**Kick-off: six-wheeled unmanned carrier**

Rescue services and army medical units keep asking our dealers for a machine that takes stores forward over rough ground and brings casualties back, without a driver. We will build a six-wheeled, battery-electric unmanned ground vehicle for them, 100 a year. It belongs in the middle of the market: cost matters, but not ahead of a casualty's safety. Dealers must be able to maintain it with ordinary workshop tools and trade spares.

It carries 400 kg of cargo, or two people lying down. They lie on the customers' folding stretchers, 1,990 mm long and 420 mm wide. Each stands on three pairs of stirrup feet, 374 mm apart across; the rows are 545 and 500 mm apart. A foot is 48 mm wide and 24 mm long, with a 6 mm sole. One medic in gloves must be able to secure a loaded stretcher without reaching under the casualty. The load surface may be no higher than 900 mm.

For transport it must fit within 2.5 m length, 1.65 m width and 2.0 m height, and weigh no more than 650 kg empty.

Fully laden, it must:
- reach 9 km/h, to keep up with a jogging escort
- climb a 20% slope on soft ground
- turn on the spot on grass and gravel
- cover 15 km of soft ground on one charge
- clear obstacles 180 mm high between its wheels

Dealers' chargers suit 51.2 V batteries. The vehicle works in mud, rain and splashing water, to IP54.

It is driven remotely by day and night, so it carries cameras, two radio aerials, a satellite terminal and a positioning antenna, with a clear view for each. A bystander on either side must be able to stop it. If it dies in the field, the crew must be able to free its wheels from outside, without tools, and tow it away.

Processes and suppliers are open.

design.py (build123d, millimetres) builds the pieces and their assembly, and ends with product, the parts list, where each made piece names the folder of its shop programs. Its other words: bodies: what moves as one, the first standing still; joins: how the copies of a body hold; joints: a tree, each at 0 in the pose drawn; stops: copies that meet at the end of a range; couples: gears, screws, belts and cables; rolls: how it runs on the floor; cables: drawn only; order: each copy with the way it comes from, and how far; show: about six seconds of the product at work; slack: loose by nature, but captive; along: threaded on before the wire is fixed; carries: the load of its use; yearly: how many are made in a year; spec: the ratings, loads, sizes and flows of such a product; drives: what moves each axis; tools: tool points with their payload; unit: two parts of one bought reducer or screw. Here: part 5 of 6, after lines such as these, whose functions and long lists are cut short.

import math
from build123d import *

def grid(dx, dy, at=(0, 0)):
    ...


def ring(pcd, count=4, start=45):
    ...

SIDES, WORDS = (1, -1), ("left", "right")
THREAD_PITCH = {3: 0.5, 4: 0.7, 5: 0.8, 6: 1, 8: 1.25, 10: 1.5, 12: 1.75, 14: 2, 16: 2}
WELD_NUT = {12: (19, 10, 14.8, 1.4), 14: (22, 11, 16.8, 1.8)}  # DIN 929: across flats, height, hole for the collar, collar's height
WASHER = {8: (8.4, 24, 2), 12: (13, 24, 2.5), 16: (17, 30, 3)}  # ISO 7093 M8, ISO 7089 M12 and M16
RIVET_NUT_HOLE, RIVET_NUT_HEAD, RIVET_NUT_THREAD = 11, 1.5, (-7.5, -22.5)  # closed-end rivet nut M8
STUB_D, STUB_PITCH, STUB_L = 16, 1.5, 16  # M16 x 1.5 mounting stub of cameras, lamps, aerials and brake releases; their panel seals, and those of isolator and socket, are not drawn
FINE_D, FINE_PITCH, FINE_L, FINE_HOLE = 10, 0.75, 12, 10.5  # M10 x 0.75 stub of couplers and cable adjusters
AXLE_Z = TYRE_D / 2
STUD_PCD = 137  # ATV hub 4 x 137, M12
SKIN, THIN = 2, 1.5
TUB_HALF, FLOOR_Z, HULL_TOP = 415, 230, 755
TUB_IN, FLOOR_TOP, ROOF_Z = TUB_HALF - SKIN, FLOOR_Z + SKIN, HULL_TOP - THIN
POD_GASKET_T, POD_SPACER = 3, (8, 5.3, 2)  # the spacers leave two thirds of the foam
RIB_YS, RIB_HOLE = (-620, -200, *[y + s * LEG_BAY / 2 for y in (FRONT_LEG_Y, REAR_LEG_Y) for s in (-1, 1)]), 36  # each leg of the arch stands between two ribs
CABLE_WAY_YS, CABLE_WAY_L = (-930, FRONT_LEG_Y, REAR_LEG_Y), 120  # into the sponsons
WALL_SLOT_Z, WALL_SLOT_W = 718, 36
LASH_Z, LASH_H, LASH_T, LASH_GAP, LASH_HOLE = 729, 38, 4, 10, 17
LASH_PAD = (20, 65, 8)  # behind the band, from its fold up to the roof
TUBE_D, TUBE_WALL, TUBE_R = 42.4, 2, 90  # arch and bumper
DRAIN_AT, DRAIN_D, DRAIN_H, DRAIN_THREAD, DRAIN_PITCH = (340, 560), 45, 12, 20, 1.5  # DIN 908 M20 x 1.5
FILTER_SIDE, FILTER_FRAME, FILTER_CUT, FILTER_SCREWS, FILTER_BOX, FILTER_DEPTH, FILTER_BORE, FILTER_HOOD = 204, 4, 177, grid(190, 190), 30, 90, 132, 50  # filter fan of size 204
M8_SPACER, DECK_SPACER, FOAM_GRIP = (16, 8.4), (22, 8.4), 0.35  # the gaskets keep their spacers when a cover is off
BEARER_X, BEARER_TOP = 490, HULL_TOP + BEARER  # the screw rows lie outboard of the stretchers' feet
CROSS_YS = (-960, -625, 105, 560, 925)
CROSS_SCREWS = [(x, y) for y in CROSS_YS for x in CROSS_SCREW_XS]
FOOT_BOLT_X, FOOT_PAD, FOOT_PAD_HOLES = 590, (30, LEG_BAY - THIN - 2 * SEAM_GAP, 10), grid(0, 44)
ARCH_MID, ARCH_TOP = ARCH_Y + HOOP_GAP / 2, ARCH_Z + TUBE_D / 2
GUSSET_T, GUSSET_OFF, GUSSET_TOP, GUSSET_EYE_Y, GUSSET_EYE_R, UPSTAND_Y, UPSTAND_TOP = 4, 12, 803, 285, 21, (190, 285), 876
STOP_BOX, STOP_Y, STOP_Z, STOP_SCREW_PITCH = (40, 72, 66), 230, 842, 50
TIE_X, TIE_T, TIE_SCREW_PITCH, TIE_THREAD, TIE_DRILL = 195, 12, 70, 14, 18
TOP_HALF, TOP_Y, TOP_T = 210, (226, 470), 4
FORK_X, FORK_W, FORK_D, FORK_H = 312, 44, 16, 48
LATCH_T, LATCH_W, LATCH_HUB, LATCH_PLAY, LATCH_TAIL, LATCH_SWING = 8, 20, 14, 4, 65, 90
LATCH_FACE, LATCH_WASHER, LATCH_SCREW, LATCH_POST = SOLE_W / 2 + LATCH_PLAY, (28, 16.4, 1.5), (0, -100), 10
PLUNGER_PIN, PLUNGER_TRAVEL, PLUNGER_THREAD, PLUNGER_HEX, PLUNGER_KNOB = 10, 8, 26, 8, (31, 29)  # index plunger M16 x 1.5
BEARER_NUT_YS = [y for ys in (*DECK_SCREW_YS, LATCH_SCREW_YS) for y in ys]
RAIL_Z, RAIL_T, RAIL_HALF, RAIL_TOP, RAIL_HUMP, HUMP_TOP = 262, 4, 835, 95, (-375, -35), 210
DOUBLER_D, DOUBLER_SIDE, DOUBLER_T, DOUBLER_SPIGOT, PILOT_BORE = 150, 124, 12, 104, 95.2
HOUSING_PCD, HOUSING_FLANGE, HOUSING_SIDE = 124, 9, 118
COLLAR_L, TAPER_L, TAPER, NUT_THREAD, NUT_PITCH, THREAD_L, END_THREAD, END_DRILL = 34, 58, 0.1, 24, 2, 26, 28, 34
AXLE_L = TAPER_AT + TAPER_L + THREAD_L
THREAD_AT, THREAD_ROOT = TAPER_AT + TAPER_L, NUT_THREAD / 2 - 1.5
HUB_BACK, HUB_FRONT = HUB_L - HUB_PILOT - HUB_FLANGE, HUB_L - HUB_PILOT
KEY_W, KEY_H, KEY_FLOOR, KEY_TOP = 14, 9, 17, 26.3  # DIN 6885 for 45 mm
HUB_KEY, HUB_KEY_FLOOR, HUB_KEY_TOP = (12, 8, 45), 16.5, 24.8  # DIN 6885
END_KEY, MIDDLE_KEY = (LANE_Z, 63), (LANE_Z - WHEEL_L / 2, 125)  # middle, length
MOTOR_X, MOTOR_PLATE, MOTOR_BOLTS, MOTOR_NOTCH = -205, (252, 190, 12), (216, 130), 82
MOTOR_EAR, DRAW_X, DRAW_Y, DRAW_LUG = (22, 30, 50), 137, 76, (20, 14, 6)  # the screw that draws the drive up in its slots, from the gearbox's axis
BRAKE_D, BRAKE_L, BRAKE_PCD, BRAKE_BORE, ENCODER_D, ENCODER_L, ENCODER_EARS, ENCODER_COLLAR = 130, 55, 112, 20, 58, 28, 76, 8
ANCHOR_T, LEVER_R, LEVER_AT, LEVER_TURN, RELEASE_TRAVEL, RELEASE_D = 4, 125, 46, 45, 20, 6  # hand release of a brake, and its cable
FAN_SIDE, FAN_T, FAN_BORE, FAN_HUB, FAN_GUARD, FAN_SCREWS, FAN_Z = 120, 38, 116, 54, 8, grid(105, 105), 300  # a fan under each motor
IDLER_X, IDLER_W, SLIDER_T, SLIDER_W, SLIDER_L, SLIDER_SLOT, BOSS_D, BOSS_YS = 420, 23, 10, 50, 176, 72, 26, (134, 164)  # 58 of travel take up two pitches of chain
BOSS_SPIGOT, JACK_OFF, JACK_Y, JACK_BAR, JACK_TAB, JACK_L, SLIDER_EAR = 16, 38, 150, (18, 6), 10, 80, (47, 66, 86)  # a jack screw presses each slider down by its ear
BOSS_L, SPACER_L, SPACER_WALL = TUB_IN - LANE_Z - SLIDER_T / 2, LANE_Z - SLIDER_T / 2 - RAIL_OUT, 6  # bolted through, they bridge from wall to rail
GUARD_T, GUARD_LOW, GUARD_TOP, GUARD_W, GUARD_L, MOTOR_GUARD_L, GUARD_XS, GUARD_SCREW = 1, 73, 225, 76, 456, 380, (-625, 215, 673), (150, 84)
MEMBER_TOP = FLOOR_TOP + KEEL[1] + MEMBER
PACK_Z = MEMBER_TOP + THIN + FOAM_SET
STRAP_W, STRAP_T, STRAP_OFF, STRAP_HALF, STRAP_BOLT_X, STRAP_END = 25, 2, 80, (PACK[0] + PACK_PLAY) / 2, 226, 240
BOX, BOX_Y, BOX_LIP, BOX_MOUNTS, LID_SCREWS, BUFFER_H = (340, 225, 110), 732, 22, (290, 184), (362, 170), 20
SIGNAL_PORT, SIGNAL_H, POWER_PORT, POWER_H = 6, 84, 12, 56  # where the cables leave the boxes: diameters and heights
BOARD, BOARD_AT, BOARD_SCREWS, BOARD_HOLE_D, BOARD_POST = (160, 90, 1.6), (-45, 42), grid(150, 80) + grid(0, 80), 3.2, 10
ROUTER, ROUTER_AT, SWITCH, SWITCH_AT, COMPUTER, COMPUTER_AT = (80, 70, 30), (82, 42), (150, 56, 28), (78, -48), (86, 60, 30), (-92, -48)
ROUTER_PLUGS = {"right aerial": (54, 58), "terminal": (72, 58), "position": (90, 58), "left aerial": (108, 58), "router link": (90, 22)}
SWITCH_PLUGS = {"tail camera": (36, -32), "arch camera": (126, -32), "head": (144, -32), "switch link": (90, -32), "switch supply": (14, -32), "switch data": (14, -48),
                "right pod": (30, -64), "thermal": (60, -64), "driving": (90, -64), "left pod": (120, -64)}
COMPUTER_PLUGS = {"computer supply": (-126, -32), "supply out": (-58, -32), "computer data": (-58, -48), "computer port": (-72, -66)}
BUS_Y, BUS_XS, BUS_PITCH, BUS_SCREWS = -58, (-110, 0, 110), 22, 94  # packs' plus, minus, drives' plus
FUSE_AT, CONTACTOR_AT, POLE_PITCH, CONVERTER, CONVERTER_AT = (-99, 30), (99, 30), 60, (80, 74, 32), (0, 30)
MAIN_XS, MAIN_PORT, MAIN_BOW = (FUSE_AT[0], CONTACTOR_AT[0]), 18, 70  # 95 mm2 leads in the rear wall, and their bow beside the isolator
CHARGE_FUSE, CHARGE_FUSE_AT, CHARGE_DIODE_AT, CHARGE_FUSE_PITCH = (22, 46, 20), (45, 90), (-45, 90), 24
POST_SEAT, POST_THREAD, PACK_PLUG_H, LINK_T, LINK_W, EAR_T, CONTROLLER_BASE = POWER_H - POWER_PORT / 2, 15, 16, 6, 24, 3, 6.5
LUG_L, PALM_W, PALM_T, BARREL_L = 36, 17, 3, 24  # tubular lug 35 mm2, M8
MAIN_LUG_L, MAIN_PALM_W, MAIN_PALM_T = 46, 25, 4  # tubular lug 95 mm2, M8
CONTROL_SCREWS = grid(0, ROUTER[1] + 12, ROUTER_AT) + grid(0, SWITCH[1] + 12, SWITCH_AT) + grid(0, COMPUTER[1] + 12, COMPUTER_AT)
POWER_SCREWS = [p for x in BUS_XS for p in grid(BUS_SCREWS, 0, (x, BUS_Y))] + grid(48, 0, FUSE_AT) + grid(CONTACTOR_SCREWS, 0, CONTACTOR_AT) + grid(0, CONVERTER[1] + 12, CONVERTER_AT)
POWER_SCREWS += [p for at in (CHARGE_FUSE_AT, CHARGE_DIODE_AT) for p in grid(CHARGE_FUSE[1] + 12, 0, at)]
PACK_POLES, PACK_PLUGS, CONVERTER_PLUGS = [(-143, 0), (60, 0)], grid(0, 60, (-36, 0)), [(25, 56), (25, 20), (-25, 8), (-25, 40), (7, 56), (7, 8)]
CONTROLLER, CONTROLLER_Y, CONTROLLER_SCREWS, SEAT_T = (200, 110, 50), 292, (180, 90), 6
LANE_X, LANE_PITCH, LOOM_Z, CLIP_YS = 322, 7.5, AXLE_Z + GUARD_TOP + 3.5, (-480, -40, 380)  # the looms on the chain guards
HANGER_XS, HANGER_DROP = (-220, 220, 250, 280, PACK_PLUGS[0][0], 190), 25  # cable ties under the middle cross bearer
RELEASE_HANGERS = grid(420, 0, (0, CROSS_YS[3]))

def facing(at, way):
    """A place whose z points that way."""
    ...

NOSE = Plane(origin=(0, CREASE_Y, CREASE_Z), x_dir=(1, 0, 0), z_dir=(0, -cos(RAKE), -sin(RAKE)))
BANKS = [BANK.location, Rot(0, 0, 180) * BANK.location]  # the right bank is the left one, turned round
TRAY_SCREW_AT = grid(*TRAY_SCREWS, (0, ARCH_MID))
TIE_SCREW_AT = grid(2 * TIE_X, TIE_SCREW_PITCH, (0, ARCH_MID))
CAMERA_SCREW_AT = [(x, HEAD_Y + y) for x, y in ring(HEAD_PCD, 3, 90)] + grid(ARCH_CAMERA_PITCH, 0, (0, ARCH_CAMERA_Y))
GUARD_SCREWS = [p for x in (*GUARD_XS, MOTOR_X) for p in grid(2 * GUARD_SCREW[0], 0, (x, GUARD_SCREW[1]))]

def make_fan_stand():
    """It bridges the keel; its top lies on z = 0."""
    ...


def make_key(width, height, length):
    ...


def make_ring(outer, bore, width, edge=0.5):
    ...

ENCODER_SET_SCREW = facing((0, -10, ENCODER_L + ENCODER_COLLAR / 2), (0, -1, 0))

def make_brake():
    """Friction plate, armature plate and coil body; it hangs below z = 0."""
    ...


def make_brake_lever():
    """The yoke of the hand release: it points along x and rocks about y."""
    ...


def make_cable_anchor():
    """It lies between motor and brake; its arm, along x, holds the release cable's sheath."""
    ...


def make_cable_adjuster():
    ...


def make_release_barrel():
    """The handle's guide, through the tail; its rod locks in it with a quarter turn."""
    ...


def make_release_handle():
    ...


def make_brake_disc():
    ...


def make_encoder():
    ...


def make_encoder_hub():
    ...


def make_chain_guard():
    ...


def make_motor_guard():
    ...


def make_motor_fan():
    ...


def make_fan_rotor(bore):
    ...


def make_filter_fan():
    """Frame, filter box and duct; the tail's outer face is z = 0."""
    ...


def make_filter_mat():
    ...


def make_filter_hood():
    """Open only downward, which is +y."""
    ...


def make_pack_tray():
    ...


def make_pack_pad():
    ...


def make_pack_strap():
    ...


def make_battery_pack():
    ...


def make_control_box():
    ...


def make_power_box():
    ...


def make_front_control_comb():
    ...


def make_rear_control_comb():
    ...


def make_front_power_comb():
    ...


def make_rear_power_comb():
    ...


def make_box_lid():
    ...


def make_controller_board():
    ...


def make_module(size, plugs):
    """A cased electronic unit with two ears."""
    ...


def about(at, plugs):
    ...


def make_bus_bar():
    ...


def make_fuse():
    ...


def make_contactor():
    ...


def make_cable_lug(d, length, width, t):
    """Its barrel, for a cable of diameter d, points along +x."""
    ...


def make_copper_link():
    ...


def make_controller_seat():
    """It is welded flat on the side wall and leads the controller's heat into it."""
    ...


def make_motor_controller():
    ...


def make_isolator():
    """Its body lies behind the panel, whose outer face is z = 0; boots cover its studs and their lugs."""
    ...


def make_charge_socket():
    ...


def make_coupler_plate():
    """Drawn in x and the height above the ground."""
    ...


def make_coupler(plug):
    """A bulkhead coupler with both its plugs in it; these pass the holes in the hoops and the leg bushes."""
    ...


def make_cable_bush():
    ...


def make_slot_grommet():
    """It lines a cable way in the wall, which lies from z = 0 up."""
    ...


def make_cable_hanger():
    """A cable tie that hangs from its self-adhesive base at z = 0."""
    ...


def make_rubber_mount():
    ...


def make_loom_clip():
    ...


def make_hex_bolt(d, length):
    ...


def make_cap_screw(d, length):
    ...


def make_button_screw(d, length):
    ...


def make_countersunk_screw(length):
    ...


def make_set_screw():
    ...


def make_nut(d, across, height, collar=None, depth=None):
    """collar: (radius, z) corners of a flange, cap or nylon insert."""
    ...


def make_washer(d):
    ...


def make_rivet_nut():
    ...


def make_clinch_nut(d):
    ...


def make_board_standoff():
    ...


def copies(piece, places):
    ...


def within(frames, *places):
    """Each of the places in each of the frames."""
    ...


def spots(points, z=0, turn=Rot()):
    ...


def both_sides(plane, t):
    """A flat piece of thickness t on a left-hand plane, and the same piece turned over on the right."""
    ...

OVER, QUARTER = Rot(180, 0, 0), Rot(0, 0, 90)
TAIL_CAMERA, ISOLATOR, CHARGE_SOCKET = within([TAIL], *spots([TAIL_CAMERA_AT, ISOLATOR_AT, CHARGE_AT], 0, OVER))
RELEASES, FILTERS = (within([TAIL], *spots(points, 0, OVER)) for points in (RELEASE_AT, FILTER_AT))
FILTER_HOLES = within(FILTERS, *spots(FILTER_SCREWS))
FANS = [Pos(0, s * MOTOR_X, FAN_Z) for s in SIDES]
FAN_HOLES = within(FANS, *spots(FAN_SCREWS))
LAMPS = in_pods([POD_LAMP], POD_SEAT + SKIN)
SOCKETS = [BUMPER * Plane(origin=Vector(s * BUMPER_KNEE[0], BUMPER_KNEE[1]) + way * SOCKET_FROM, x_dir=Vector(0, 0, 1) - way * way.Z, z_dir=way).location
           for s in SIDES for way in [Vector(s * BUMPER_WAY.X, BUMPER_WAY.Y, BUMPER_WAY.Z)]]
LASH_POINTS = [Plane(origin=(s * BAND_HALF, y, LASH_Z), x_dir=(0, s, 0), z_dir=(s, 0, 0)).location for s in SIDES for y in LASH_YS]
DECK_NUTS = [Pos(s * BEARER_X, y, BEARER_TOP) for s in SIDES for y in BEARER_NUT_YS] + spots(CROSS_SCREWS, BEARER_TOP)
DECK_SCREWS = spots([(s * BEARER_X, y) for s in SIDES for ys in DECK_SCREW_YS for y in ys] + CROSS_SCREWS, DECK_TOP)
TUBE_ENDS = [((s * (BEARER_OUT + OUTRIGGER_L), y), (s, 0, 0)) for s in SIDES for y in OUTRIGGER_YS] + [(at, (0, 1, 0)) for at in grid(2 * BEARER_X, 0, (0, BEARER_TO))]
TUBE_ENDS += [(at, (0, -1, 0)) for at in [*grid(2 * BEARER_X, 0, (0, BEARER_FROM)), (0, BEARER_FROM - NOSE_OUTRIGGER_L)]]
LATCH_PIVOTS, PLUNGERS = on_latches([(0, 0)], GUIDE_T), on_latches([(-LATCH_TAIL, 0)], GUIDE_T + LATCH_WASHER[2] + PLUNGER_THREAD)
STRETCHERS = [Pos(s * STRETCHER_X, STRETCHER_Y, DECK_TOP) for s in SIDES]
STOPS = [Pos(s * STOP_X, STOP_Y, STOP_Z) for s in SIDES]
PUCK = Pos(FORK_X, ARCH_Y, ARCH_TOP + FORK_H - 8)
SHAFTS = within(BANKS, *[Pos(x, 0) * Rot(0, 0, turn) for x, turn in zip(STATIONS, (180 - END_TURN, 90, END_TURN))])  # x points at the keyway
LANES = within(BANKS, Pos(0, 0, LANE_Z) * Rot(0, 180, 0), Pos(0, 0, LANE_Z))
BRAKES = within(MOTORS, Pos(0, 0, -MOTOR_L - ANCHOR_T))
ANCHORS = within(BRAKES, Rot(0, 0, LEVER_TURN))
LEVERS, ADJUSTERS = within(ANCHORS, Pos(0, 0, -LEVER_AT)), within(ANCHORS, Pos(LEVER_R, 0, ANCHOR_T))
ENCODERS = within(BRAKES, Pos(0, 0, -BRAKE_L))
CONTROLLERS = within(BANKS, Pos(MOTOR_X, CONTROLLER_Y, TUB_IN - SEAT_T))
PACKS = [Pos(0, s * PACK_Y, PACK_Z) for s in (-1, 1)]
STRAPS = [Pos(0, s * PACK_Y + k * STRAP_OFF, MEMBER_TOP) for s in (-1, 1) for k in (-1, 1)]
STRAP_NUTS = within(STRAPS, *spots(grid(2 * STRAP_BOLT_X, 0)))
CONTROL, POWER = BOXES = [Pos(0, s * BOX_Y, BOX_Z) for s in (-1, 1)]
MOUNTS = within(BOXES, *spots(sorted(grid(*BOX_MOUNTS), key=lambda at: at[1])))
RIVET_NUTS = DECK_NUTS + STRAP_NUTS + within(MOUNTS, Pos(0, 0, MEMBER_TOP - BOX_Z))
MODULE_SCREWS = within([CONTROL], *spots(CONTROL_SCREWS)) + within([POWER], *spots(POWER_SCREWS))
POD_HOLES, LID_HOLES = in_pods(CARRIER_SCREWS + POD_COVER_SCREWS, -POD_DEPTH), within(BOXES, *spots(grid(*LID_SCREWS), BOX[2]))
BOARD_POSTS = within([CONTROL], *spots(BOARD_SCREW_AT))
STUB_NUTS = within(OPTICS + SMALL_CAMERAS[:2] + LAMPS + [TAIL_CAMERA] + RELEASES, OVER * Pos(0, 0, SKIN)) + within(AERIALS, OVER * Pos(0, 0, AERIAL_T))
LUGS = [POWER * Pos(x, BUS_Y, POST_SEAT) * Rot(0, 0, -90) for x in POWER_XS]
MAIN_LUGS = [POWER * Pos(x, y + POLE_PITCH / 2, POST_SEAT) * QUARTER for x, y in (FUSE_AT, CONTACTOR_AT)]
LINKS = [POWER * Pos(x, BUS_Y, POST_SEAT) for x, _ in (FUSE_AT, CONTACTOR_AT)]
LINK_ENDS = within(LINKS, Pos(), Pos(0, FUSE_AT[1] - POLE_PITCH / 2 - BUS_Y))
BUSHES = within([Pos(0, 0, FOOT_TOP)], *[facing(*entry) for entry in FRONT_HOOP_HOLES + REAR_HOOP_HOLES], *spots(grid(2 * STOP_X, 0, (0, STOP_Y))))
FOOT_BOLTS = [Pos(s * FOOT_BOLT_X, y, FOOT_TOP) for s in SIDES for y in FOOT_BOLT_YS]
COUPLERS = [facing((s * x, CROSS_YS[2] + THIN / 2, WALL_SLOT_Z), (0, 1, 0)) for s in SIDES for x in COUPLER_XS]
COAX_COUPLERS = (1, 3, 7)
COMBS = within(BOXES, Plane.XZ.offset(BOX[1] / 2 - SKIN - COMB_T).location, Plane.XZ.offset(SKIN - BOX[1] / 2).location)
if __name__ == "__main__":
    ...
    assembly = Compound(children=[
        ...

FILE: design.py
        *copies(make_key(6, 6, 20), within(BRAKES, Pos(6.5, 0, -13))),  # Brake key
        *copies(make_brake(), BRAKES),  # Brake
        *copies(make_brake_disc(), BRAKES),  # Brake disc
        *copies(make_brake_lever(), LEVERS),  # Brake lever
        *copies(make_cable_anchor(), ANCHORS),  # Cable anchor
        *copies(make_cable_adjuster(), ADJUSTERS),  # Cable adjuster
        *copies(make_release_barrel(), RELEASES),  # Release barrel
        *copies(make_release_handle(), RELEASES),  # Release handle
        *copies(make_cap_screw(6, 70), within(ENCODERS, *spots(ring(BRAKE_PCD, 3, 30), 0, OVER))),  # Brake screw
        *copies(make_encoder(), ENCODERS),  # Encoder
        *copies(make_encoder_hub(), within(ENCODERS, OVER)),  # Encoder hub
        *copies(make_set_screw(), within(ENCODERS, OVER * ENCODER_SET_SCREW)),  # Encoder set screw
        *copies(make_cap_screw(4, 10), within(ENCODERS, *spots(grid(ENCODER_EARS, 0), -2, OVER))),  # Encoder screw
        *copies(make_chain_guard(), within(BANKS, *spots([(x, GUARD_LOW) for x in GUARD_XS], RAIL_Z))),  # Chain guard
        *copies(make_motor_guard(), within(BANKS, Pos(MOTOR_X, GUARD_LOW, RAIL_Z))),  # Motor guard
        *copies(make_button_screw(4, 6), within(BANKS, *spots(GUARD_SCREWS, RAIL_Z - GUARD_T, OVER))),  # Guard screw
        *copies(make_fan_stand(), FANS),  # Fan stand
        *copies(make_motor_fan(), FANS),  # Motor fan
        *copies(make_fan_rotor(FAN_BORE), FANS),  # Motor fan rotor
        *copies(make_cap_screw(4, 45), within(FAN_HOLES, Pos(0, 0, FAN_T))),  # Fan screw
        *copies(make_filter_fan(), FILTERS),  # Filter fan
        *copies(make_fan_rotor(FILTER_BORE), within(FILTERS, Pos(0, 0, -FILTER_DEPTH))),  # Filter fan rotor
        *copies(make_filter_mat(), FILTERS),  # Filter mat
        *copies(make_filter_hood(), within(FILTERS, Pos(0, 0, FILTER_FRAME))),  # Filter hood
        *copies(make_button_screw(4, 10), within(FILTER_HOLES, Pos(0, 0, FILTER_FRAME))),  # Filter screw
        *copies(make_clinch_nut(4), within(FAN_HOLES, OVER * Pos(0, 0, THIN)) + within(FILTER_HOLES, OVER * Pos(0, 0, SKIN))),  # Fan nut
        *copies(make_loom_clip(), [Pos(s * (LANE_X - 3 * LANE_PITCH), y, AXLE_Z + GUARD_TOP) for s in SIDES for y in CLIP_YS]),  # Loom clip
        *copies(make_cable_hanger(), spots([(x, CROSS_YS[2]) for x in HANGER_XS] + RELEASE_HANGERS, HULL_TOP)),  # Cable hanger
        *copies(make_coupler_plate(), both_sides(Plane.XZ.offset(-CROSS_YS[2] - THIN / 2), THIN)),  # Coupler plate
        *copies(make_coupler(9), [place for k, place in enumerate(COUPLERS) if k not in COAX_COUPLERS]),  # Signal coupler
        *copies(make_coupler(8.5), [COUPLERS[k] for k in COAX_COUPLERS]),  # Coax coupler
        *copies(make_nut(FINE_D, 16, 5), within(ADJUSTERS, OVER * Pos(0, 0, ANCHOR_T)) + within(COUPLERS, OVER * Pos(0, 0, THIN))),  # Fine nut
        *copies(make_controller_seat(), CONTROLLERS),  # Controller seat
        *copies(make_motor_controller(), CONTROLLERS),  # Motor controller
        *copies(make_cap_screw(5, 12), within(CONTROLLERS, *spots(grid(*CONTROLLER_SCREWS), -CONTROLLER_BASE, OVER))),  # Controller screw
        *copies(make_pack_tray(), within(PACKS, Pos(0, 0, MEMBER_TOP - PACK_Z))),  # Pack tray
        *copies(make_pack_pad(), within(STRAPS, Pos(0, 0, THIN))),  # Pack pad
        *copies(make_battery_pack(), PACKS),  # Battery pack
        *copies(make_pack_strap(), within(STRAPS, Pos(0, 0, RIVET_NUT_HEAD))),  # Pack strap
        *copies(make_hex_bolt(8, 20), within(STRAP_NUTS, Pos(0, 0, RIVET_NUT_HEAD + STRAP_T))),  # Strap bolt
        *copies(make_rubber_mount(), within(MOUNTS, Pos(0, 0, -BUFFER_H))),  # Rubber mount
        *copies(make_button_screw(8, 10), within(MOUNTS, Pos(0, 0, SKIN))),  # Box screw
        CONTROL * make_control_box(),  # Control box-1
        POWER * make_power_box(),  # Power box-1
        *copies(make_box_lid(), within(BOXES, Pos(0, 0, BOX[2]))),  # Box lid
        COMBS[0] * make_front_control_comb(),  # Front control comb-1
        COMBS[1] * make_rear_control_comb(),  # Rear control comb-1
        COMBS[2] * make_front_power_comb(),  # Front power comb-1
        COMBS[3] * make_rear_power_comb(),  # Rear power comb-1
        *copies(make_slot_grommet(), [bank * Pos(s * y, WALL_SLOT_Z - AXLE_Z, TUB_IN) for bank, s in zip(BANKS, SIDES) for y in CABLE_WAY_YS]),  # Slot grommet
        *copies(make_cable_bush(), BUSHES),  # Cable bush
        CONTROL * Pos(*BOARD_AT, BOARD_POST) * make_controller_board(),  # Controller board-1
        *copies(make_board_standoff(), BOARD_POSTS),  # Board standoff
        *copies(make_cap_screw(3, 8), within(BOARD_POSTS, Pos(0, 0, BOARD_POST + BOARD[2]))),  # Board screw
        CONTROL * Pos(*ROUTER_AT, SKIN) * make_module(ROUTER, about(ROUTER_AT, ROUTER_PLUGS.values())),  # Radio router-1
        CONTROL * Pos(*SWITCH_AT, SKIN) * make_module(SWITCH, about(SWITCH_AT, SWITCH_PLUGS.values())),  # Ethernet switch-1
        CONTROL * Pos(*COMPUTER_AT, SKIN) * make_module(COMPUTER, about(COMPUTER_AT, COMPUTER_PLUGS.values())),  # Computer-1
        POWER * Pos(*CONVERTER_AT, SKIN) * make_module(CONVERTER, about(CONVERTER_AT, CONVERTER_PLUGS)),  # Converter-1
        *copies(make_bus_bar(), [POWER * Pos(x, BUS_Y, SKIN) for x in BUS_XS]),  # Bus bar
        POWER * Pos(*FUSE_AT, SKIN) * make_fuse(),  # Main fuse-1
        POWER * Pos(*CHARGE_FUSE_AT, SKIN) * QUARTER * make_module(CHARGE_FUSE, grid(0, CHARGE_FUSE_PITCH)),  # Charge fuse-1
        POWER * Pos(*CHARGE_DIODE_AT, SKIN) * QUARTER * make_module(CHARGE_FUSE, grid(0, CHARGE_FUSE_PITCH)),  # Charge diode-1
        POWER * Pos(*CONTACTOR_AT, SKIN) * make_contactor(),  # Contactor-1
        *copies(make_copper_link(), LINKS),  # Copper link
        *copies(make_cable_lug(POWER_PORT, LUG_L, PALM_W, PALM_T), LUGS),  # Cable lug
        *copies(make_cable_lug(MAIN_PORT, MAIN_LUG_L, MAIN_PALM_W, MAIN_PALM_T), MAIN_LUGS),  # Main cable lug
        *copies(make_hex_bolt(8, 16), within(LUGS, Pos(0, 0, PALM_T)) + within(MAIN_LUGS, Pos(0, 0, MAIN_PALM_T))),  # Terminal bolt
        *copies(make_hex_bolt(8, 20), within(LINK_ENDS, Pos(0, 0, LINK_T))),  # Long terminal bolt
        *copies(make_cap_screw(4, 8), within(MODULE_SCREWS, Pos(0, 0, SKIN + EAR_T))),  # Module screw
        *copies(make_clinch_nut(4), within(MODULE_SCREWS, OVER)),  # Module nut
        *copies(make_button_screw(5, 10), within(POD_HOLES, Pos(0, 0, POD_SPACER[2] + SKIN))),  # Cover screw
        *copies(make_button_screw(5, 8), within(LID_HOLES, Pos(0, 0, THIN))),  # Lid screw
        *copies(make_clinch_nut(5), within(POD_HOLES + LID_HOLES, OVER * Pos(0, 0, SKIN))),  # Cover nut
        ISOLATOR * make_isolator(),  # Isolator-1
        CHARGE_SOCKET * make_charge_socket(),  # Charge socket-1
        *copies(make_nut(30, 36, 6), [ISOLATOR, CHARGE_SOCKET * OVER * Pos(0, 0, SKIN)]),  # Panel nut
        *copies(make_nut(STUB_D, 20, 4), STUB_NUTS),  # Stub nut
        *copies(make_rivet_nut(), RIVET_NUTS),  # Rivet nut
        *copies(make_washer(8), DECK_SCREWS + within(LATCH_PIVOTS, Pos(0, 0, LATCH_POST))),  # Deck washer
        *copies(make_button_screw(8, 25), within(DECK_SCREWS, Pos(0, 0, WASHER[8][2]))),  # Deck screw
        *copies(make_ring(*M8_SPACER, LASH_GAP, 0.3), LASH_POINTS),  # Rail spacer
        *copies(make_button_screw(8, 25), within(LASH_POINTS, Pos(0, 0, LASH_GAP + LASH_T))),  # Rail screw
        *copies(make_hex_bolt(10, 20), FOOT_BOLTS),  # Foot bolt
        *copies(make_button_screw(6, 16), spots(TIE_SCREW_AT, ARCH_TOP + TOP_T) + spots(TRAY_SCREW_AT, ARCH_TOP, OVER)),  # Top screw
        *copies(make_countersunk_screw(12), spots(CAMERA_SCREW_AT, ARCH_TOP + TOP_T)),  # Camera screw
        *copies(make_button_screw(4, 10), [PUCK * facing((s * FORK_W / 2, 0, 0), (s, 0, 0)) for s in SIDES]),  # Fork screw
        *copies(make_button_screw(4, 12), [stop * facing((s * (STOP_BOX[0] / 2 + GUSSET_T), y, 0), (s, 0, 0)) for stop, s in zip(STOPS, SIDES) for _, y in grid(0, STOP_SCREW_PITCH)]),  # Stop screw
    ])


# ---- Product
def run(piece, count, first=1):
    return [f"{piece}-{k}" for k in range(first, first + count)]


def nth(k, *pieces, each=1):
    """The k-th copy, or the k-th set of copies, of each piece, counted from 0."""
    return [name for piece in pieces for name in run(piece, each, k * each + 1)]


def made(material, finish, *pieces, **more):
    return {piece: {"folder": piece.lower().replace(" ", "_"), "material": material, "finish": finish, **more} for piece in pieces}


def bought(name, material, finish, grams, **more):
    return {"bought": name, "material": material, "finish": finish, "grams": grams, **more}


def thread(d, start, end, male=False, pitch=None):
    return {"male": male, "d": d, "pitch": pitch or THREAD_PITCH[d], "from": list(start), "to": list(end)}


def threads(d, points, start, end, male=False, pitch=None):
    return [thread(d, (*p, start), (*p, end), male, pitch) for p in points]


def put(names, way=None, travel=60):
    return {"put": [names] if isinstance(names, str) else names, **({"from": [round(v, 5) for v in way], "travel": travel} if way else {})}


def by_path(names, *moves):
    return {**put(names), "path": [list(move) for move in moves]}


def lowered(names, rise, aft, *first):
    """Through the hatch, past a cross bearer: from its place by the first moves, up by rise, aft, and out."""
    return by_path(names, *first, (0, 0, rise), (0, aft, 0), (0, 0, BEARER_TOP - FLOOR_Z - rise))


def group(name, *steps):
    return {"group": name, "steps": list(steps)}


def axis_of(place, x=0, z=1):
    return tuple((place * Pos(x, 0, z)).position - place.position)


def pairs(kind, firsts, seconds):
    """Joins each of the firsts to its share of the seconds."""
    return [[first, seconds[k * len(seconds) // len(firsts)], kind] for k, first in enumerate(firsts)]


def welds(firsts, *seconds):
    return [[a, b, "weld"] for a in ([firsts] if isinstance(firsts, str) else firsts) for b in seconds]


ABOVE, BELOW, FRONT, REAR = (0, 0, 1), (0, 0, -1), (0, -1, 0), (0, 1, 0)
WHEEL_NAMES = [f"{word} {where} wheel" for word, row in zip(WORDS, (("front", "middle", "rear"), ("rear", "middle", "front"))) for where in row]
WALLS, RAILS, HOOPS = run("Side wall", 2), run("Bearing rail", 2), ["Front hoop-1", "Rear hoop-1"]
SPONSONS, SKIRTS, FEET = ([f"{word.title()} {piece}-1" for word in WORDS] for piece in ("sponson", "pod skirt", "arch foot"))
DECK_COUNT, SIDE_COUNT = len(DECK_NUTS), 2 * len(BEARER_NUT_YS)
FLOOR_NUTS, SPONSON_RIBS = run("Rivet nut", 16, DECK_COUNT + 1), [run("Sponson rib", 2 * len(RIB_YS))[k::2] for k in (0, 1)]
DECK_RIBS = {"Front deck-1": ["Deck rib-1"], "Main deck-1": run("Deck rib", 3, 2), "Arch deck-1": ["Deck rib-5"], "Rear deck-1": ["Deck rib-6"]}
COMB_NAMES, HANGERS = [f"{end} {box} comb-1" for box in ("control", "power") for end in ("Front", "Rear")], run("Cable hanger", len(HANGER_XS) + len(RELEASE_HANGERS))


def axle_set(k):
    """Axle, key, inner sleeve and sprockets of wheel k."""
    if k % 3 == 1:
        return nth(k // 3, "Middle axle", "Middle key", "Short sleeve", "Twin sprocket", "Primary sprocket")
    return nth(k - (k + 1) // 3, "End axle", "End key", "Long sleeve", "End sprocket")


def hull_welds():
    """MIG seams of the hull, the deck ribs and the arch."""
    # All outer seams and corner reliefs of the hull are welded tight; those that only seal aren't listed, and no bead is drawn
    seams = welds("Floor-1", *WALLS, *RAILS, "Nose bar-1", "Tail plate-1", "Keel-1", *run("Drain boss", 2)) + welds(WALLS, *run("Nose bar", 2), "Nose plate-1", "Tail plate-1", "Roof-1")
    seams += welds(run("Pack member", 4) + run("Box member", 4), *RAILS) + pairs("weld", run("Pack member", 4), run("Pack tray", 2))
    seams += [seam for piece, count in (("Doubler", 6), ("Idler boss", 8), ("Controller seat", 2), ("Rail stay", 2), ("Rail web", 2), ("Jack bar", 4), ("Axle rib", 12)) for seam in pairs("weld", run(piece, count), WALLS)]
    seams += [seam for piece, count in (("Rail stay", 2), ("Rail web", 2), ("Nose knee", 2), ("Flange nut", 24), ("Mount nut", 8), ("Jack bar", 4), ("Draw lug", 2)) for seam in pairs("weld", run(piece, count), RAILS)]
    seams += pairs("weld", run("Axle rib", 12), run("Doubler", 6)) + pairs("weld", run("Axle rib", 12), SPONSONS) + pairs("weld", run("Standoff collar", 2), run("Bumper standoff", 2))
    seams += welds("Floor-1", *nth(0, "Fan stand", "Rail web", "Nose knee", each=2)) + welds(run("Nose knee", 2), "Nose bar-1", "Nose plate-1") + welds("Cross bearer-3", *run("Coupler plate", 2))
    seams += welds("Nose plate-1", "Brow-1", *nth(0, "Nose bar", "Cheek", "Tow lug", "Bumper socket", "Standoff collar", each=2)) + welds("Bumper-1", *nth(0, "Bumper socket", "Bumper standoff", each=2))
    seams += welds("Brow-1", *run("Cheek", 2), "Hood-1", "Sensor bay-1", "Roof-1") + welds("Roof-1", "Tail plate-1", "Sensor bay-1", *run("Cross bearer", 5), *SPONSONS, *nth(0, "Pod back", "Bezel", "Long bearer", each=2), *run("Outrigger", 12))
    seams += welds(run("Cross bearer", 5), *run("Long bearer", 2)) + pairs("weld", run("Outrigger", 12), run("Long bearer", 2)) + welds("Nose outrigger-1", "Roof-1", "Cross bearer-1")
    seams += welds("Nose bar-1", *run("Tow lug", 2)) + pairs("weld", run("Lashing pad", len(LASH_POINTS)), SPONSONS) + [seam for panel, ribs in DECK_RIBS.items() for seam in welds(panel, *ribs)]
    for k in (0, 1):
        seams += welds(SPONSONS[k], WALLS[k], "Tail plate-1", f"Pod back-{k + 1}", *SPONSON_RIBS[k]) + welds(nth(k, "Pod back", "Bezel"), WALLS[k], SKIRTS[k]) + welds(FEET[k], f"Arch gusset-{k + 1}")
        seams += welds(WALLS[k], *SPONSON_RIBS[k]) + pairs("weld", SPONSON_RIBS[k][2:], nth(k, "Foot pad", each=2))
    return seams + welds(HOOPS, *FEET, *nth(0, "Arch gusset", "Arch tie", "Aerial bracket", each=2)) + welds("Antenna fork-1", "Front hoop-1")

def fitted_joins():
    # Rivet nuts are upset behind the sheet ("crimp"); clinch nuts and standoffs lock by the metal that they displace ("press")
    joins = pairs("crimp", run("Rivet nut", SIDE_COUNT), run("Long bearer", 2)) + pairs("crimp", run("Rivet nut", len(CROSS_SCREWS), SIDE_COUNT + 1), run("Cross bearer", 5))
    joins += pairs("crimp", FLOOR_NUTS, run("Pack member", 4) + run("Box member", 4))
    joins += pairs("press", run("Fan nut", 16), run("Fan stand", 2) + ["Tail plate-1"] * 2) + pairs("press", run("Latch stop", 2), run("Latch base", 2))
    joins += pairs("press", run("Tube plug", len(TUBE_ENDS)), run("Outrigger", 12) + 2 * run("Long bearer", 2) + ["Nose outrigger-1"]) + pairs("glue", COMB_NAMES, ["Control box-1", "Power box-1"])
    joins += [join for piece in ("Twin sprocket", "Primary sprocket") for join in pairs("press", run("Cluster dowel", 8), run(piece, 2))]
    joins += pairs("press", run("Cover nut", 10), run("Pod back", 2)) + pairs("press", run("Cover nut", 4, 11) + run("Board standoff", 6) + run("Module nut", len(CONTROL_SCREWS)), ["Control box-1"])
    joins += pairs("press", run("Cover nut", 4, 15) + run("Module nut", len(POWER_SCREWS), len(CONTROL_SCREWS) + 1), ["Power box-1"])
    joins += pairs("glue", run("Pack pad", 4), run("Pack tray", 2)) + pairs("glue", run("Long bearer", 2) + run("Cross bearer", 5), ["Deck gasket-1"])  # self-adhesive, like the clips
    joins += pairs("glue", HANGERS, ["Cross bearer-3"] * len(HANGER_XS) + ["Cross bearer-4"] * len(RELEASE_HANGERS))
    joins += pairs("glue", run("Loom clip", 6), ["Chain guard-1", "Motor guard-1", "Chain guard-2", "Chain guard-6", "Chain guard-5", "Motor guard-2"])
    joins += pairs("press", run("Cable bush", 8), [HOOPS[0]] * 4 + [HOOPS[1]] * 2 + FEET) + pairs("press", run("Leg bush", 4), FEET)
    for k in range(6):
        joins += pairs("press", nth(k, "Roller bearing inner ring", "Mud shield"), axle_set(k)[:1]) + pairs("press", nth(k, "Shaft seal"), nth(k, "Bearing housing")) + pairs("press", nth(k, "Hub cap"), nth(k, "Rim"))
    return joins


def hull_steps():
    nose = tuple(NOSE.z_dir)
    steps = [put("Floor-1"), put("Nose bar-1", FRONT), put(run("Drain boss", 2), BELOW), put(["Keel-1", *RAILS], ABOVE),
             put(run("Pack member", 4) + run("Box member", 4), ABOVE, 330), put(run("Pack tray", 2), ABOVE, 300)]
    for k, s in enumerate(SIDES):
        out, inward = (s, 0, 0), (-s, 0, 0)
        steps += [put(nth(k, "Flange nut", each=12) + nth(k, "Mount nut", each=4) + nth(k, "Jack bar", each=2), out), put(nth(k, "Draw lug"), inward),
                  group(f"fan stand {k + 1}", put(nth(k, "Fan stand")), put(nth(k, "Fan nut", each=4), BELOW, 80)), put(f"@fan stand {k + 1}", ABOVE, 330),
                  group(f"{WORDS[k]} wall", put(WALLS[k]), put(nth(k, "Axle rib", each=6), out), put(nth(k, "Doubler", each=3), out), put(nth(k, "Idler boss", each=4) + nth(k, "Controller seat"), inward)), put(f"@{WORDS[k]} wall", out, 100)]
    steps += [put(nth(0, "Rail stay", "Rail web", "Nose knee", each=2), ABOVE, 400), group("tail", put("Tail plate-1"), put(nth(1, "Fan nut", each=8), FRONT)), put("@tail", REAR), put("Nose bar-2", FRONT), put("Nose plate-1", FRONT),
              group("brow", put("Brow-1"), put("Sensor bay-1", REAR), put("Hood-1", FRONT)), put("@brow", FRONT)]
    for k, s in enumerate(SIDES):
        steps += [put(SPONSONS[k], (s, 0, 0)), put(SPONSON_RIBS[k] + nth(k, "Lashing pad", each=7), ABOVE, 100), put(nth(k, "Foot pad", each=2), ABOVE),
                  group(f"{WORDS[k]} pod", put(nth(k, "Pod back")), put(nth(k, "Cover nut", each=5), axis_of(LAMPS[k], z=-1))),
                  put(f"@{WORDS[k]} pod", FRONT, 200), put(SKIRTS[k], BELOW, 200)]
    steps += [put(run("Cheek", 2), FRONT), put("Roof-1", ABOVE), *[put(nth(k, "Bezel"), axis_of(LAMPS[k])) for k in (0, 1)],
              put(run("Long bearer", 2), ABOVE), put(run("Cross bearer", 5) + run("Outrigger", 12), ABOVE), put(["Nose outrigger-1", *run("Tow lug", 2)], FRONT), by_path(run("Coupler plate", 2), (0, -60, 0), (0, 0, 120)),
              group("bumper", put("Bumper-1"), *[put(nth(k, "Bumper socket"), axis_of(SOCKETS[k])) for k in (0, 1)], *[put(run(piece, 2), tuple(-NOSE.z_dir)) for piece in ("Bumper standoff", "Standoff collar")]), put("@bumper", nose, 150),
              put(run("Rivet nut", DECK_COUNT), ABOVE, 30), lowered(FLOOR_NUTS, 200, -30), put(run("Drain washer", 2), BELOW), put(run("Drain plug", 2), BELOW)]
    steps += [put([f"Tube plug-{k + 1}" for k, end in enumerate(TUBE_ENDS) if end[1] == way], way) for way in ((1, 0, 0), (-1, 0, 0), FRONT, REAR)]
    return steps + [put(nth(k, "Slot grommet", each=3), (-s, 0, 0), 20) for k, s in enumerate(SIDES)]


def axle_steps(k):
    s, (shaft, key, sleeve, *sprockets) = SIDES[k // 3], axle_set(k)
    out, inward, name = (s, 0, 0), (-s, 0, 0), f"cartridge {k + 1}"
    if k % 3 == 1:
        nest = [group(f"{WORDS[k // 3]} cluster", put(sprockets[1]), put(nth(k // 3, "Cluster dowel", each=4), out), put(sprockets[0], out)), lowered(f"@{WORDS[k // 3]} cluster", 275, -50 * s, (4 * s, 0, 0), (0, 50 * s, 10))]
    else:
        nest = [by_path(sprockets, (0, -10, 10), (0, 0, 560))]
    return [group(name, put(nth(k, "Bearing housing")), put(nth(k, "Shaft seal"), inward, 80), put(nth(k, "Roller bearing outer ring", "Roller bearing inner ring"), inward), put(nth(k, "Circlip"), inward), put(nth(k, "Housing seal"), inward),
                  put(shaft, out, 300), put(nth(k, "Mud shield"), out, 200), put(nth(k, "Shaft circlip"), out, 200), put(nth(k, "Outer sleeve"), inward, 250), put([key, *nth(k, "Hub key")], axis_of(SHAFTS[k], 1, 0), 30)),
            *nest, put(f"@{name}", out, 280), put(nth(k, "Housing bolt", each=4), out),
            put(sleeve, inward, 140), put(nth(k, "Bearing shim"), inward), put(nth(k, "Flange bearing", "Flange bearing inner ring"), inward), put(nth(k, "Flange bolt", each=4), inward), put(nth(k, "End washer"), inward), put(nth(k, "End bolt"), inward)]


def drive_steps(k):
    s = SIDES[k]
    out, inward, unit = (s, 0, 0), (-s, 0, 0), f"{WORDS[k]} drive unit"
    steps = [put(nth(k, "Motor fan", "Motor fan rotor"), ABOVE, 500), put(nth(k, "Fan screw", each=4), ABOVE, 500),
             group(unit, put(nth(k, "Motor stator", "Motor rotor")), put(nth(k, "Motor key", "Brake key"), (0, s, 0), 30), put(nth(k, "Gearbox", "Gearbox output", "Gearbox input"), out), put(nth(k, "Motor screw", each=4), inward, 250),
                   put(nth(k, "Cable anchor"), inward, 100), put(nth(k, "Cable adjuster"), out, 40), put(nth(k, "Fine nut"), inward),
                   put(nth(k, "Brake", "Brake disc", "Brake lever"), inward, 100), put(nth(k, "Brake screw", each=3), inward, 80), put(nth(k, "Encoder", "Encoder hub"), inward), put(nth(k, "Encoder screw", each=2), inward), put(nth(k, "Encoder set screw"), ABOVE),
                   put(nth(k, "Motor plate"), out, 100), put(nth(k, "Gearbox bolt", each=4), out), put(nth(k, "Drive sprocket"), out, 70),
                   put(nth(6 + k, "End washer"), out), put(nth(6 + k, "End bolt"), out)),
             lowered(f"@{unit}", 200, -90 * s, (-16 * s, 0, 0)), put(nth(k, "Draw screw"), ABOVE, 320),
             *[lowered(nth(k, piece, each=4), 230, -50 * s, (s * x, 0, 0)) for piece, x in (("Mount washer", -30), ("Mount bolt", -45))]]
    for n in (2 * k, 2 * k + 1):
        face = axis_of(LANES[n])
        steps += [group(f"tensioner {n + 1}", put(nth(n, "Idler slider")), put(nth(n, "Idler washer"), face), put(nth(n, "Idler sprocket", "Idler inner ring"), face), put(nth(n, "Idler bolt"), face),
                        put(nth(n, "Idler lock nut"), axis_of(LANES[n], z=-1))),
                  *[by_path(names, axis_of(LANES[n], 75, 0), (0, 0, 230), axis_of(LANES[n], -30, 0), (0, 0, 250)) for names in (f"@tensioner {n + 1}", nth(n, "Idler spacer", each=2))],
                  group(f"jack {n + 1}", put(nth(n, "Jack screw")), put(nth(n, "Jack nut"), BELOW)), put(f"@jack {n + 1}", ABOVE, 330)]
    return steps + [put(nth(k, "Slider washer", each=4), inward), put(nth(k, "Slider bolt", each=4), inward, 150), {"put": nth(k, "Side chain", each=2) + nth(k, "Primary chain"), "in_place": "threaded"}]


def guard_steps(k):
    s = SIDES[k]
    steps = [by_path(name, (-s * 18, 0, 0), (0, 0, 140), (0, -260 - s * x, 0), (0, 0, 275)) for name, x in zip(nth(k, "Chain guard", each=3) + nth(k, "Motor guard"), (*GUARD_XS, MOTOR_X))]
    return steps + [put(nth(k, "Guard screw", each=8), (-s, 0, 0), 30)] + [lowered(nth(k, piece, each=each), 20, -70 * s, (-70 * s, 0, 0)) for piece, each in (("Motor controller", 1), ("Controller screw", 4))]


def comb_steps(k):
    return [put(name, way, 20) for name, way in zip(COMB_NAMES[2 * k:], (REAR, FRONT))]


def electric_steps():
    small, large = len(CONTROL_SCREWS), len(POWER_SCREWS)
    steps = [put(["Thermal camera-1", "Thermal lens-1"], FRONT, 170), put(["Driving camera-1", "Driving lens-1"], FRONT, 170), put(run("Stub nut", 2), REAR),
             put(nth(2, "Small camera", "Small lens"), REAR), put("Charge socket-1", REAR), *[put(nth(k, "Release barrel", "Release handle"), REAR) for k in (0, 1)], put("Isolator-1", FRONT, 120),
             put([*run("Stub nut", 3, 7), "Panel nut-2"], FRONT), put("Panel nut-1", REAR), *[put(nth(k, "Filter fan", "Filter fan rotor", "Filter mat", "Filter hood"), REAR, 100) for k in (0, 1)], put(run("Filter screw", 8), REAR),
             put(run("Signal coupler", 5) + run("Coax coupler", 3), REAR), put(run("Fine nut", 8, 3), FRONT)]
    for k in (0, 1):
        out = axis_of(LAMPS[k])
        steps += [group(f"{WORDS[k]} carrier", put(nth(k, "Pod carrier")), put(nth(k, "Small camera", "Small lens"), out), put(nth(k, "Lamp", "Lamp lens"), out), put([f"Stub nut-{k + 3}", f"Stub nut-{k + 5}"], axis_of(LAMPS[k], z=-1))),
                  put(nth(k, "Carrier gasket", "Cover gasket"), out), put(nth(k, "Pod spacer", each=5), out), put(f"@{WORDS[k]} carrier", out, 90), put(nth(k, "Pod cover"), out), put(nth(k, "Cover screw", each=5), out)]
    return steps + [
        put(run("Rubber mount", 8), ABOVE),
        group("control box", put("Control box-1"), put(run("Module nut", small) + run("Board standoff", 6) + run("Cover nut", 4, 11), BELOW, 20), *comb_steps(0),
              put(["Controller board-1", "Radio router-1", "Ethernet switch-1", "Computer-1"], ABOVE, 120), put(run("Board screw", 6) + run("Module screw", small), ABOVE, 120)),
        group("power box", put("Power box-1"), put(run("Module nut", large, small + 1) + run("Cover nut", 4, 15), BELOW, 20), *comb_steps(1),
              put([*run("Bus bar", 3), "Main fuse-1", "Charge fuse-1", "Charge diode-1", "Contactor-1", "Converter-1"], ABOVE, 120), put(run("Module screw", large, small + 1), ABOVE, 120), put(run("Copper link", 2), ABOVE, 80), put(run("Long terminal bolt", len(LINK_ENDS)), ABOVE, 80)),
        lowered("@control box", 280, -50), put("@power box", ABOVE, 520), lowered(run("Box screw", 8), 200, -30),
        put(run("Pack pad", 4), ABOVE, 520), put(run("Battery pack", 2), ABOVE, 520), put(run("Pack strap", 4), ABOVE, 520), put(run("Strap bolt", 8), ABOVE),
        put(run("Cable lug", len(LUGS)) + run("Main cable lug", len(MAIN_LUGS)), ABOVE, 80), put(run("Terminal bolt", len(LUGS + MAIN_LUGS)), ABOVE, 80), put(run("Loom clip", 6), ABOVE, 30), by_path(HANGERS, (0, 0, -5), (0, -60, 0), (0, 0, 120)),
        lowered(run("Box lid", 2), 200, -30), lowered(run("Lid screw", 8), 200, -30)]


def wheel_steps(k):
    out, inward = (SIDES[k // 3], 0, 0), (-SIDES[k // 3], 0, 0)
    return [group(f"hub {k + 1}", put(nth(k, "Hub")), put(nth(k, "Wheel stud", each=4), inward)), put(f"@hub {k + 1}", out, 100), put(nth(k, "Axle nut"), out),
            put(nth(k, "Rim", "Rim rivets", "Tyre"), out, 250), put(nth(k, "Wheel nut", each=4) + nth(k, "Hub cap"), out, 100)]


def outside_steps():
    steps = [put(run("Shackle", 2), BELOW), put(run("Shackle pin", 2), (-1, 0, 0), 50)]
    for k, s in enumerate(SIDES):
        steps += [put(names, (s, 0, 0)) for names in (nth(k, "Rail spacer", each=7), nth(k, "Short lashing rail", each=2) + nth(k, "Long lashing rail"), nth(k, "Rail screw", each=7))]
    sideways = lambda piece, each, way: [put(nth(k, piece, each=each), (way * s, 0, 0)) for k, s in enumerate(SIDES)]
    fittings = {"Main deck-1": [put(run("Hook block", 4), ABOVE), put(run("Stretcher hook", 4), ABOVE), put(run("Hook screw", 8), ABOVE), put(run("Deck lock nut", 8), BELOW)],
                "Arch deck-1": [put(run("Foot guide", 2), ABOVE), put(run("Guide screw", 4), ABOVE), put(run("Deck lock nut", 4, 9), BELOW)]}
    return steps + [
        group("arch", put("Front hoop-1"), put(run("Arch tie", 2), REAR), put("Rear hoop-1", REAR), put(FEET, BELOW), *sideways("Arch gusset", 1, 1), *sideways("Aerial bracket", 1, -1), put("Antenna fork-1", ABOVE),
              *[put(nth(k, "Cable bush"), axis_of(place), 20) for k, place in enumerate(BUSHES)], put(run("Leg bush", 4), BELOW, 20),
              put("Top plate-1", ABOVE), put(run("Top screw", 4), ABOVE), put(nth(0, "Camera base", "Camera yoke", "Camera ball", "Camera face", "Camera ring"), BELOW), put("Arch camera-1", BELOW), put(run("Camera screw", 5), ABOVE),
              put("Terminal tray-1", ABOVE), put("Satellite terminal-1", ABOVE), put(run("Top screw", 4, 5), BELOW), put("Position antenna-1", ABOVE), *sideways("Fork screw", 1, 1),
              put(["Long aerial-1", "Short aerial-1"], ABOVE), put(run("Stub nut", 2, 10), BELOW), *[put(nth(k, "Stop box", "Stop button"), (-s, 0, 0)) for k, s in enumerate(SIDES)], *sideways("Stop screw", 2, 1)),
        put("@arch", ABOVE, 100), put(run("Foot bolt", 8), ABOVE), put(run("Drain grommet", 4), BELOW, 20), put("Deck gasket-1", ABOVE, 5), put(run("Deck spacer", DECK_COUNT), ABOVE, 30),
        *[group(panel.lower()[:-2], put(panel), put(ribs, BELOW), *fittings.get(panel, ())) for panel, ribs in DECK_RIBS.items()],
        by_path("@arch deck", (0, 0, 45), (0, 600, 0)), put("@main deck", ABOVE), put("@front deck", ABOVE), put("@rear deck", ABOVE), put(run("Deck washer", len(DECK_SCREWS)), ABOVE),
        put(run("Deck screw", len(DECK_SCREWS)), ABOVE)]


def stretcher_set(k):
    return [name for piece, each in STRETCHER_PARTS.items() for name in nth(k, piece, each=each)]


def stretcher_steps(k):
    base, plunger = f"latch base {k + 1}", f"plunger {k + 1}"
    swing = {"at": list(LATCH_PIVOTS[k].position), "axis": [0, 0, -SIDES[k]], "angle": LATCH_SWING}
    return [group(base, put(nth(k, "Latch base")), put(nth(k, "Latch stop"), ABOVE)), put(f"@{base}", ABOVE), put(nth(k, "Latch base screw", "Thrust washer"), ABOVE), put(nth(k, "Latch post"), ABOVE),
            put(stretcher_set(k), REAR, 2100), {**put(nth(k, "Stretcher latch"), ABOVE), "turn": swing}, put(nth(len(DECK_SCREWS) + k, "Deck washer"), ABOVE), put(nth(k, "Latch screw"), ABOVE),
            group(plunger, put(nth(k, "Plunger body", "Plunger pin")), put(nth(k, "Plunger nut"), BELOW)), put(f"@{plunger}", ABOVE)]


def hand_joints(k):
    """One side's plunger, latch, stretcher and brake release."""
    pin, latch, stretcher, release, lever = (f"{WORDS[k]} {name}" for name in ("plunger", "latch", "stretcher", "release", "brake lever"))
    return [{"name": latch, "type": "hinge", "on": "hull", "moves": latch, "at": list(LATCH_PIVOTS[k].position), "axis": [0, 0, -SIDES[k]], "range": [0, LATCH_SWING],
             "after": {pin: PLUNGER_TRAVEL}, "holds_by": nth(k, "Plunger pin", "Latch base")},
            {"name": pin, "type": "slide", "on": latch, "moves": pin, "at": list(PLUNGERS[k].position), "axis": ABOVE, "range": [0, PLUNGER_TRAVEL], "holds_by": nth(k, "Plunger pin", "Plunger body")},
            {"name": stretcher, "type": "slide", "on": "hull", "moves": stretcher, "at": list(STRETCHERS[k].position), "axis": REAR, "range": [0, 900], "after": {pin: PLUNGER_TRAVEL, latch: LATCH_SWING}, "comes_out": True, "lifts_off": True},
            {"name": release, "type": "slide", "on": "hull", "moves": release, "at": list(RELEASES[k].position), "axis": REAR, "range": [0, RELEASE_TRAVEL], "holds_by": nth(k, "Release handle", "Release barrel")},
            {"name": lever, "type": "hinge", "on": "hull", "moves": lever, "at": list(LEVERS[k].position), "axis": axis_of(LEVERS[k] * Rot(90, 0, 0)), "range": [0, math.degrees(RELEASE_TRAVEL / LEVER_R)]}]


STRETCHER_PARTS = {"Stretcher pole": 2, "Stretcher grip": 4, "Stretcher trestle": 3, "Stretcher canvas": 1, "Stretcher belt": 2, "Stretcher pillow": 1}
COAT, BLACK = "#37383b paint", "#1c1c1e paint"
STUB = threads(STUB_D, [(0, 0)], 0, -STUB_L, True, STUB_PITCH)
FINE = threads(FINE_D, [(0, 0)], 0, -FINE_L, True, FINE_PITCH)
MOTOR = "brushless motor 48 V 5.5 kW, 3300 rpm, 16 N m rated in forced air, 45 N m peak, Hall sensors, winding thermistor, second shaft end"
GEARBOX = "planetary gearbox frame 142, 20:1, 650 N m, splined shaft DIN 5480 W40 x 2 x 18 in taper roller bearings for 12 kN, 20 kN briefly"
BRAKE = "spring-applied brake 23 N m, 24 V 30 W, bore 20, with friction plate, hand release and release switch"
RELEASE = "turn-to-lock control cable with T-handle, travel 20, M16 x 1.5"
PLUNGER = "index plunger M16x1.5, pin 10, travel 8, no rest position"
MOTOR_FAN = "axial fan 120 x 120 x 38, 24 V 7 W, 185 m3/h, closed corners, IP55"
FILTER_FAN = "filter fan 204 x 204 with hose-proof hood, reversible, 24 V 20 W, 200 m3/h, IP55"
ENCODER = "hollow-shaft incremental encoder 58 mm, bore 12, 1024 lines, 5 V"
HEAD_UNIT = "pan-tilt camera, sealed, geared stepper motors, PoE 48 V 12 W"
STRETCHER = "folding field stretcher 1990 x 420 with belts and head pad"
WHEEL = "ATV wheel: tubeless tyre 26 x 11-14, 6 ply, mounted on a cast rim 14 x 9, 4 x 137, with riveted ring"
STOP = "emergency stop station, 40 mm head, twist release, 2 NC of 3 A DC-13, IP65"
ROLLER_BEARING, FLANGE_UNIT = "sealed spherical roller bearing BS2-2209-2RS, 45 x 85 x 28", "flanged bearing unit UCF209, shaft 45, bolts 105 apart"
SHACKLE = "bow shackle 7/16 inch with screw pin, 1.5 t"
IDLER = "idler sprocket for chain 530, 21 teeth, with double-row ball bearing for 12 kN static, bore 16"
THERMAL, DRIVING, SMALL, LAMP = "thermal camera 640 x 512, PoE 48 V 4 W", "driving camera, PoE 48 V 4 W", "wide-angle camera, PoE 48 V 3 W", "LED lamp 24 V 10 W, IP67"
STANDARD = {"Housing bolt": "ISO4017 M10x20", "Flange bolt": "ISO4017 M14x35", "End bolt": "ISO4017 M12x35", "Wheel stud": "ISO4762 M12x45", "Idler washer": "ISO7089 M16", "Idler bolt": "ISO4017 M16x50", "Idler lock nut": "ISO4035 M16",
            "Slider washer": "ISO7089 M12", "Slider bolt": "ISO4017 M12x140", "Mount washer": "ISO7089 M12", "Mount bolt": "ISO4017 M12x30", "Gearbox bolt": "ISO4017 M12x30",
            "Motor screw": "ISO4762 M8x30", "Brake screw": "ISO4762 M6x70", "Encoder screw": "ISO4762 M4x10", "Encoder set screw": "ISO4026 M3x4", "Guard screw": "ISO7380 M4x6", "Controller screw": "ISO4762 M5x12", "Strap bolt": "ISO4017 M8x20",
            "Box screw": "ISO7380 M8x10", "Board standoff": "STANDOFF M3x10", "Board screw": "ISO4762 M3x8", "Terminal bolt": "ISO4017 M8x16", "Long terminal bolt": "ISO4017 M8x20", "Module screw": "ISO4762 M4x8", "Module nut": "CLINCH M4",
            "Cover screw": "ISO7380 M5x10", "Lid screw": "ISO7380 M5x8", "Cover nut": "CLINCH M5", "Foot bolt": "ISO4017 M10x20", "Camera screw": "ISO10642 M4x12",
            "Jack screw": "ISO4017 M8x80", "Jack nut": "ISO4032 M8", "Draw screw": "ISO4762 M6x45", "Cluster dowel": "ISO2338 8x30", "Fan screw": "ISO4762 M4x45", "Fan nut": "CLINCH M4", "Fine nut": "ISO4035 M10x0.75",
            "Deck lock nut": "ISO7040 M6", "Latch stop": "ISO2338 8x16", "Plunger nut": "ISO4035 M16x1.5"}
BLACK_SCREWS = {"Deck screw": "ISO7380 M8x25", "Rail screw": "ISO7380 M8x25", "Top screw": "ISO7380 M6x16", "Fork screw": "ISO7380 M4x10", "Stop screw": "ISO7380 M4x12",
                "Hook screw": "ISO7380 M6x25", "Guide screw": "ISO7380 M6x20", "Latch base screw": "ISO7380 M8x35", "Latch screw": "ISO7380 M8x45", "Filter screw": "ISO7380 M4x10"}


def tapped_posts(points, seat):
    return threads(8, points, seat, seat - POST_THREAD)


product = {
    "name": "Six-wheeled electric carrier for cargo and casualty evacuation",
    "yearly": 100,
    "pieces": {
        **made("structural steel S355", COAT, "Floor", "Side wall", "Axle rib", "Tail plate", "Nose plate", "Tow lug", "Short lashing rail", "Long lashing rail"),
        **made("mild steel S235", COAT, "Nose bar", "Brow", "Cheek", "Hood", "Sensor bay", "Left sponson", "Right sponson", "Sponson rib", "Pod back", "Left pod skirt", "Right pod skirt", "Bezel", "Roof",
               "Long bearer", "Cross bearer", "Outrigger", "Nose outrigger", "Bumper", "Bumper socket", "Bumper standoff", "Left arch foot", "Right arch foot", "Front hoop", "Rear hoop", "Arch gusset", "Aerial bracket",
               "Antenna fork", "Keel", "Rail stay", "Pack member", "Box member", "Pack tray", "Standoff collar", "Draw lug", "Fan stand", "Coupler plate"),
        **made("mild steel S235", BLACK, "Pod carrier", "Pod cover"),
        **made("structural steel S355", "zinc steel", "End washer", "Pack strap"),
        **made("galvanised steel DX51D", "zinc steel", "Bearing shim"),
        **made("aluminium 6061-T6", "aluminium", "Idler spacer", "Cable anchor"),
        **made("aluminium 7075-T6", "aluminium", "Outer sleeve", "Long sleeve", "Short sleeve"),
        **made("structural steel S355", COAT, "Bearing rail", threads=threads(4, GUARD_SCREWS, 0, RAIL_T)),
        **made("structural steel S355", COAT, "Doubler", threads=threads(10, ring(HOUSING_PCD), 0, DOUBLER_T)),
        **made("structural steel S355", COAT, "Foot pad", threads=threads(10, FOOT_PAD_HOLES, 0, FOOT_PAD[2])),
        **made("structural steel S355", COAT, "Lashing pad", threads=threads(8, [(0, 0)], 0, LASH_PAD[2])),
        **made("mild steel S235", COAT, "Arch tie", threads=[thread(6, (x, TUBE_D / 2, TIE_T / 2), (x, TUBE_D / 2 - TIE_THREAD, TIE_T / 2)) for x, _ in grid(TIE_SCREW_PITCH, 0)]),
        **made("mild steel S235", COAT, "Controller seat", threads=threads(5, grid(*CONTROLLER_SCREWS), 0, SEAT_T)),
        **made("mild steel S235", COAT, "Drain boss", threads=threads(DRAIN_THREAD, [(0, 0)], 0, DRAIN_H, pitch=DRAIN_PITCH)),
        **made("mild steel S235", COAT, "Idler boss", threads=threads(12, [(0, 0)], BOSS_L, BOSS_L - END_THREAD)),
        **made("structural steel S355", "zinc steel", "Idler slider", threads=threads(16, [(0, 0)], 0, SLIDER_T)),
        **made("aluminium 6061-T6", "black anodised aluminium", "Bearing housing", "Hook block", "Foot guide", "Latch base"),
        **made("aluminium 6061-T6", "aluminium", "Motor plate", threads=[thread(6, *[(DRAW_X, y, MOTOR_PLATE[2] / 2) for y in MOTOR_EAR[1:]])]),
        **made("mild steel S235", COAT, "Jack bar", threads=threads(8, [(0, 0)], 0, JACK_BAR[1])),
        **made("alloy steel 42CrMo4", "blackened steel", "End axle", "Middle axle", threads=threads(12, [(0, 0)], 0, END_THREAD) + threads(NUT_THREAD, [(0, 0)], THREAD_AT + 4, AXLE_L, True, NUT_PITCH)),
        **made("alloy steel 42CrMo4", "zinc steel", "Hub", threads=threads(12, ring(STUD_PCD), HUB_BACK, HUB_FRONT)),
        **made("acetal (POM)", "black plastic", "Mud shield"),
        **made("aluminium 5052-H32", COAT, "Front deck", "Main deck", "Arch deck", "Rear deck", "Top plate", "Terminal tray"),
        **made("aluminium 6063-T6", COAT, "Deck rib"),
        **made("structural steel S355", BLACK, "Stretcher hook"),
        **made("structural steel S355", BLACK, "Stretcher latch", threads=threads(STUB_D, [(-LATCH_TAIL, 0)], 0, LATCH_T, pitch=STUB_PITCH)),
        **made("rubber EPDM", "black rubber", *[name[:-2] for name in COMB_NAMES]),
        **made("aluminium 5052-H32", "aluminium", "Chain guard", "Motor guard", "Control box", "Power box", "Box lid"),
        **made("foam", "black foam", "Deck gasket", "Carrier gasket", "Cover gasket", "Pack pad"),  # closed-cell EPDM
        **made("copper", "copper", "Copper link"),
        **made("FR4", "green plastic", "Controller board"),
        **made("structural steel S355", COAT, "Nose knee", "Rail web"),
        **{piece: {"bought": name} for piece, name in STANDARD.items()},
        **{piece: {"bought": name, "finish": "blackened steel"} for piece, name in BLACK_SCREWS.items()},
        **{piece: bought(f"feather key {w} x {h} x {length}, round ends and chamfered edges, DIN 6885", "steel C45", "bright steel", round(w * h * length * 0.0074))
           for piece, (w, h, length) in {"End key": (KEY_W, KEY_H, END_KEY[1]), "Middle key": (KEY_W, KEY_H, MIDDLE_KEY[1]), "Hub key": HUB_KEY, "Motor key": (8, 7, 32), "Brake key": (6, 6, 20)}.items()},
        "Tyre": bought(WHEEL, "rubber", "#34302c rubber", 10500),
        "Rim": bought(WHEEL, "aluminium A356", BLACK, 5300),
        "Rim rivets": bought(WHEEL, "stainless steel 304", "steel", 13),
        "Hub cap": bought("push-in centre cap for a 60 mm bore", "PP", "#2a2a2c plastic", 22),
        "Wheel nut": bought("closed flanged wheel nut M12", "steel", "zinc steel", 35, threads=threads(12, [(0, 0)], 0, 22)),
        "Axle nut": bought("flanged prevailing-torque nut M24 x 2", "steel", "zinc steel", 125, threads=threads(NUT_THREAD, [(0, 0)], 0, 20, pitch=NUT_PITCH)),
        "Roller bearing outer ring": bought(ROLLER_BEARING, "bearing steel 100Cr6", "bright steel", 450),
        "Roller bearing inner ring": bought(ROLLER_BEARING, "bearing steel 100Cr6", "bright steel", 210),
        "Flange bearing": bought(FLANGE_UNIT, "cast iron", "green paint", 1894),
        "Flange bearing inner ring": bought(FLANGE_UNIT, "bearing steel 100Cr6", "bright steel", 306),
        **{piece: bought(f"hexagon weld nut DIN 929 M{d}", "mild steel S235", "steel", grams, threads=threads(d, [(0, 0)], -WELD_NUT[d][3], WELD_NUT[d][1])) for piece, d, grams in (("Flange nut", 14, 22), ("Mount nut", 12, 14))},
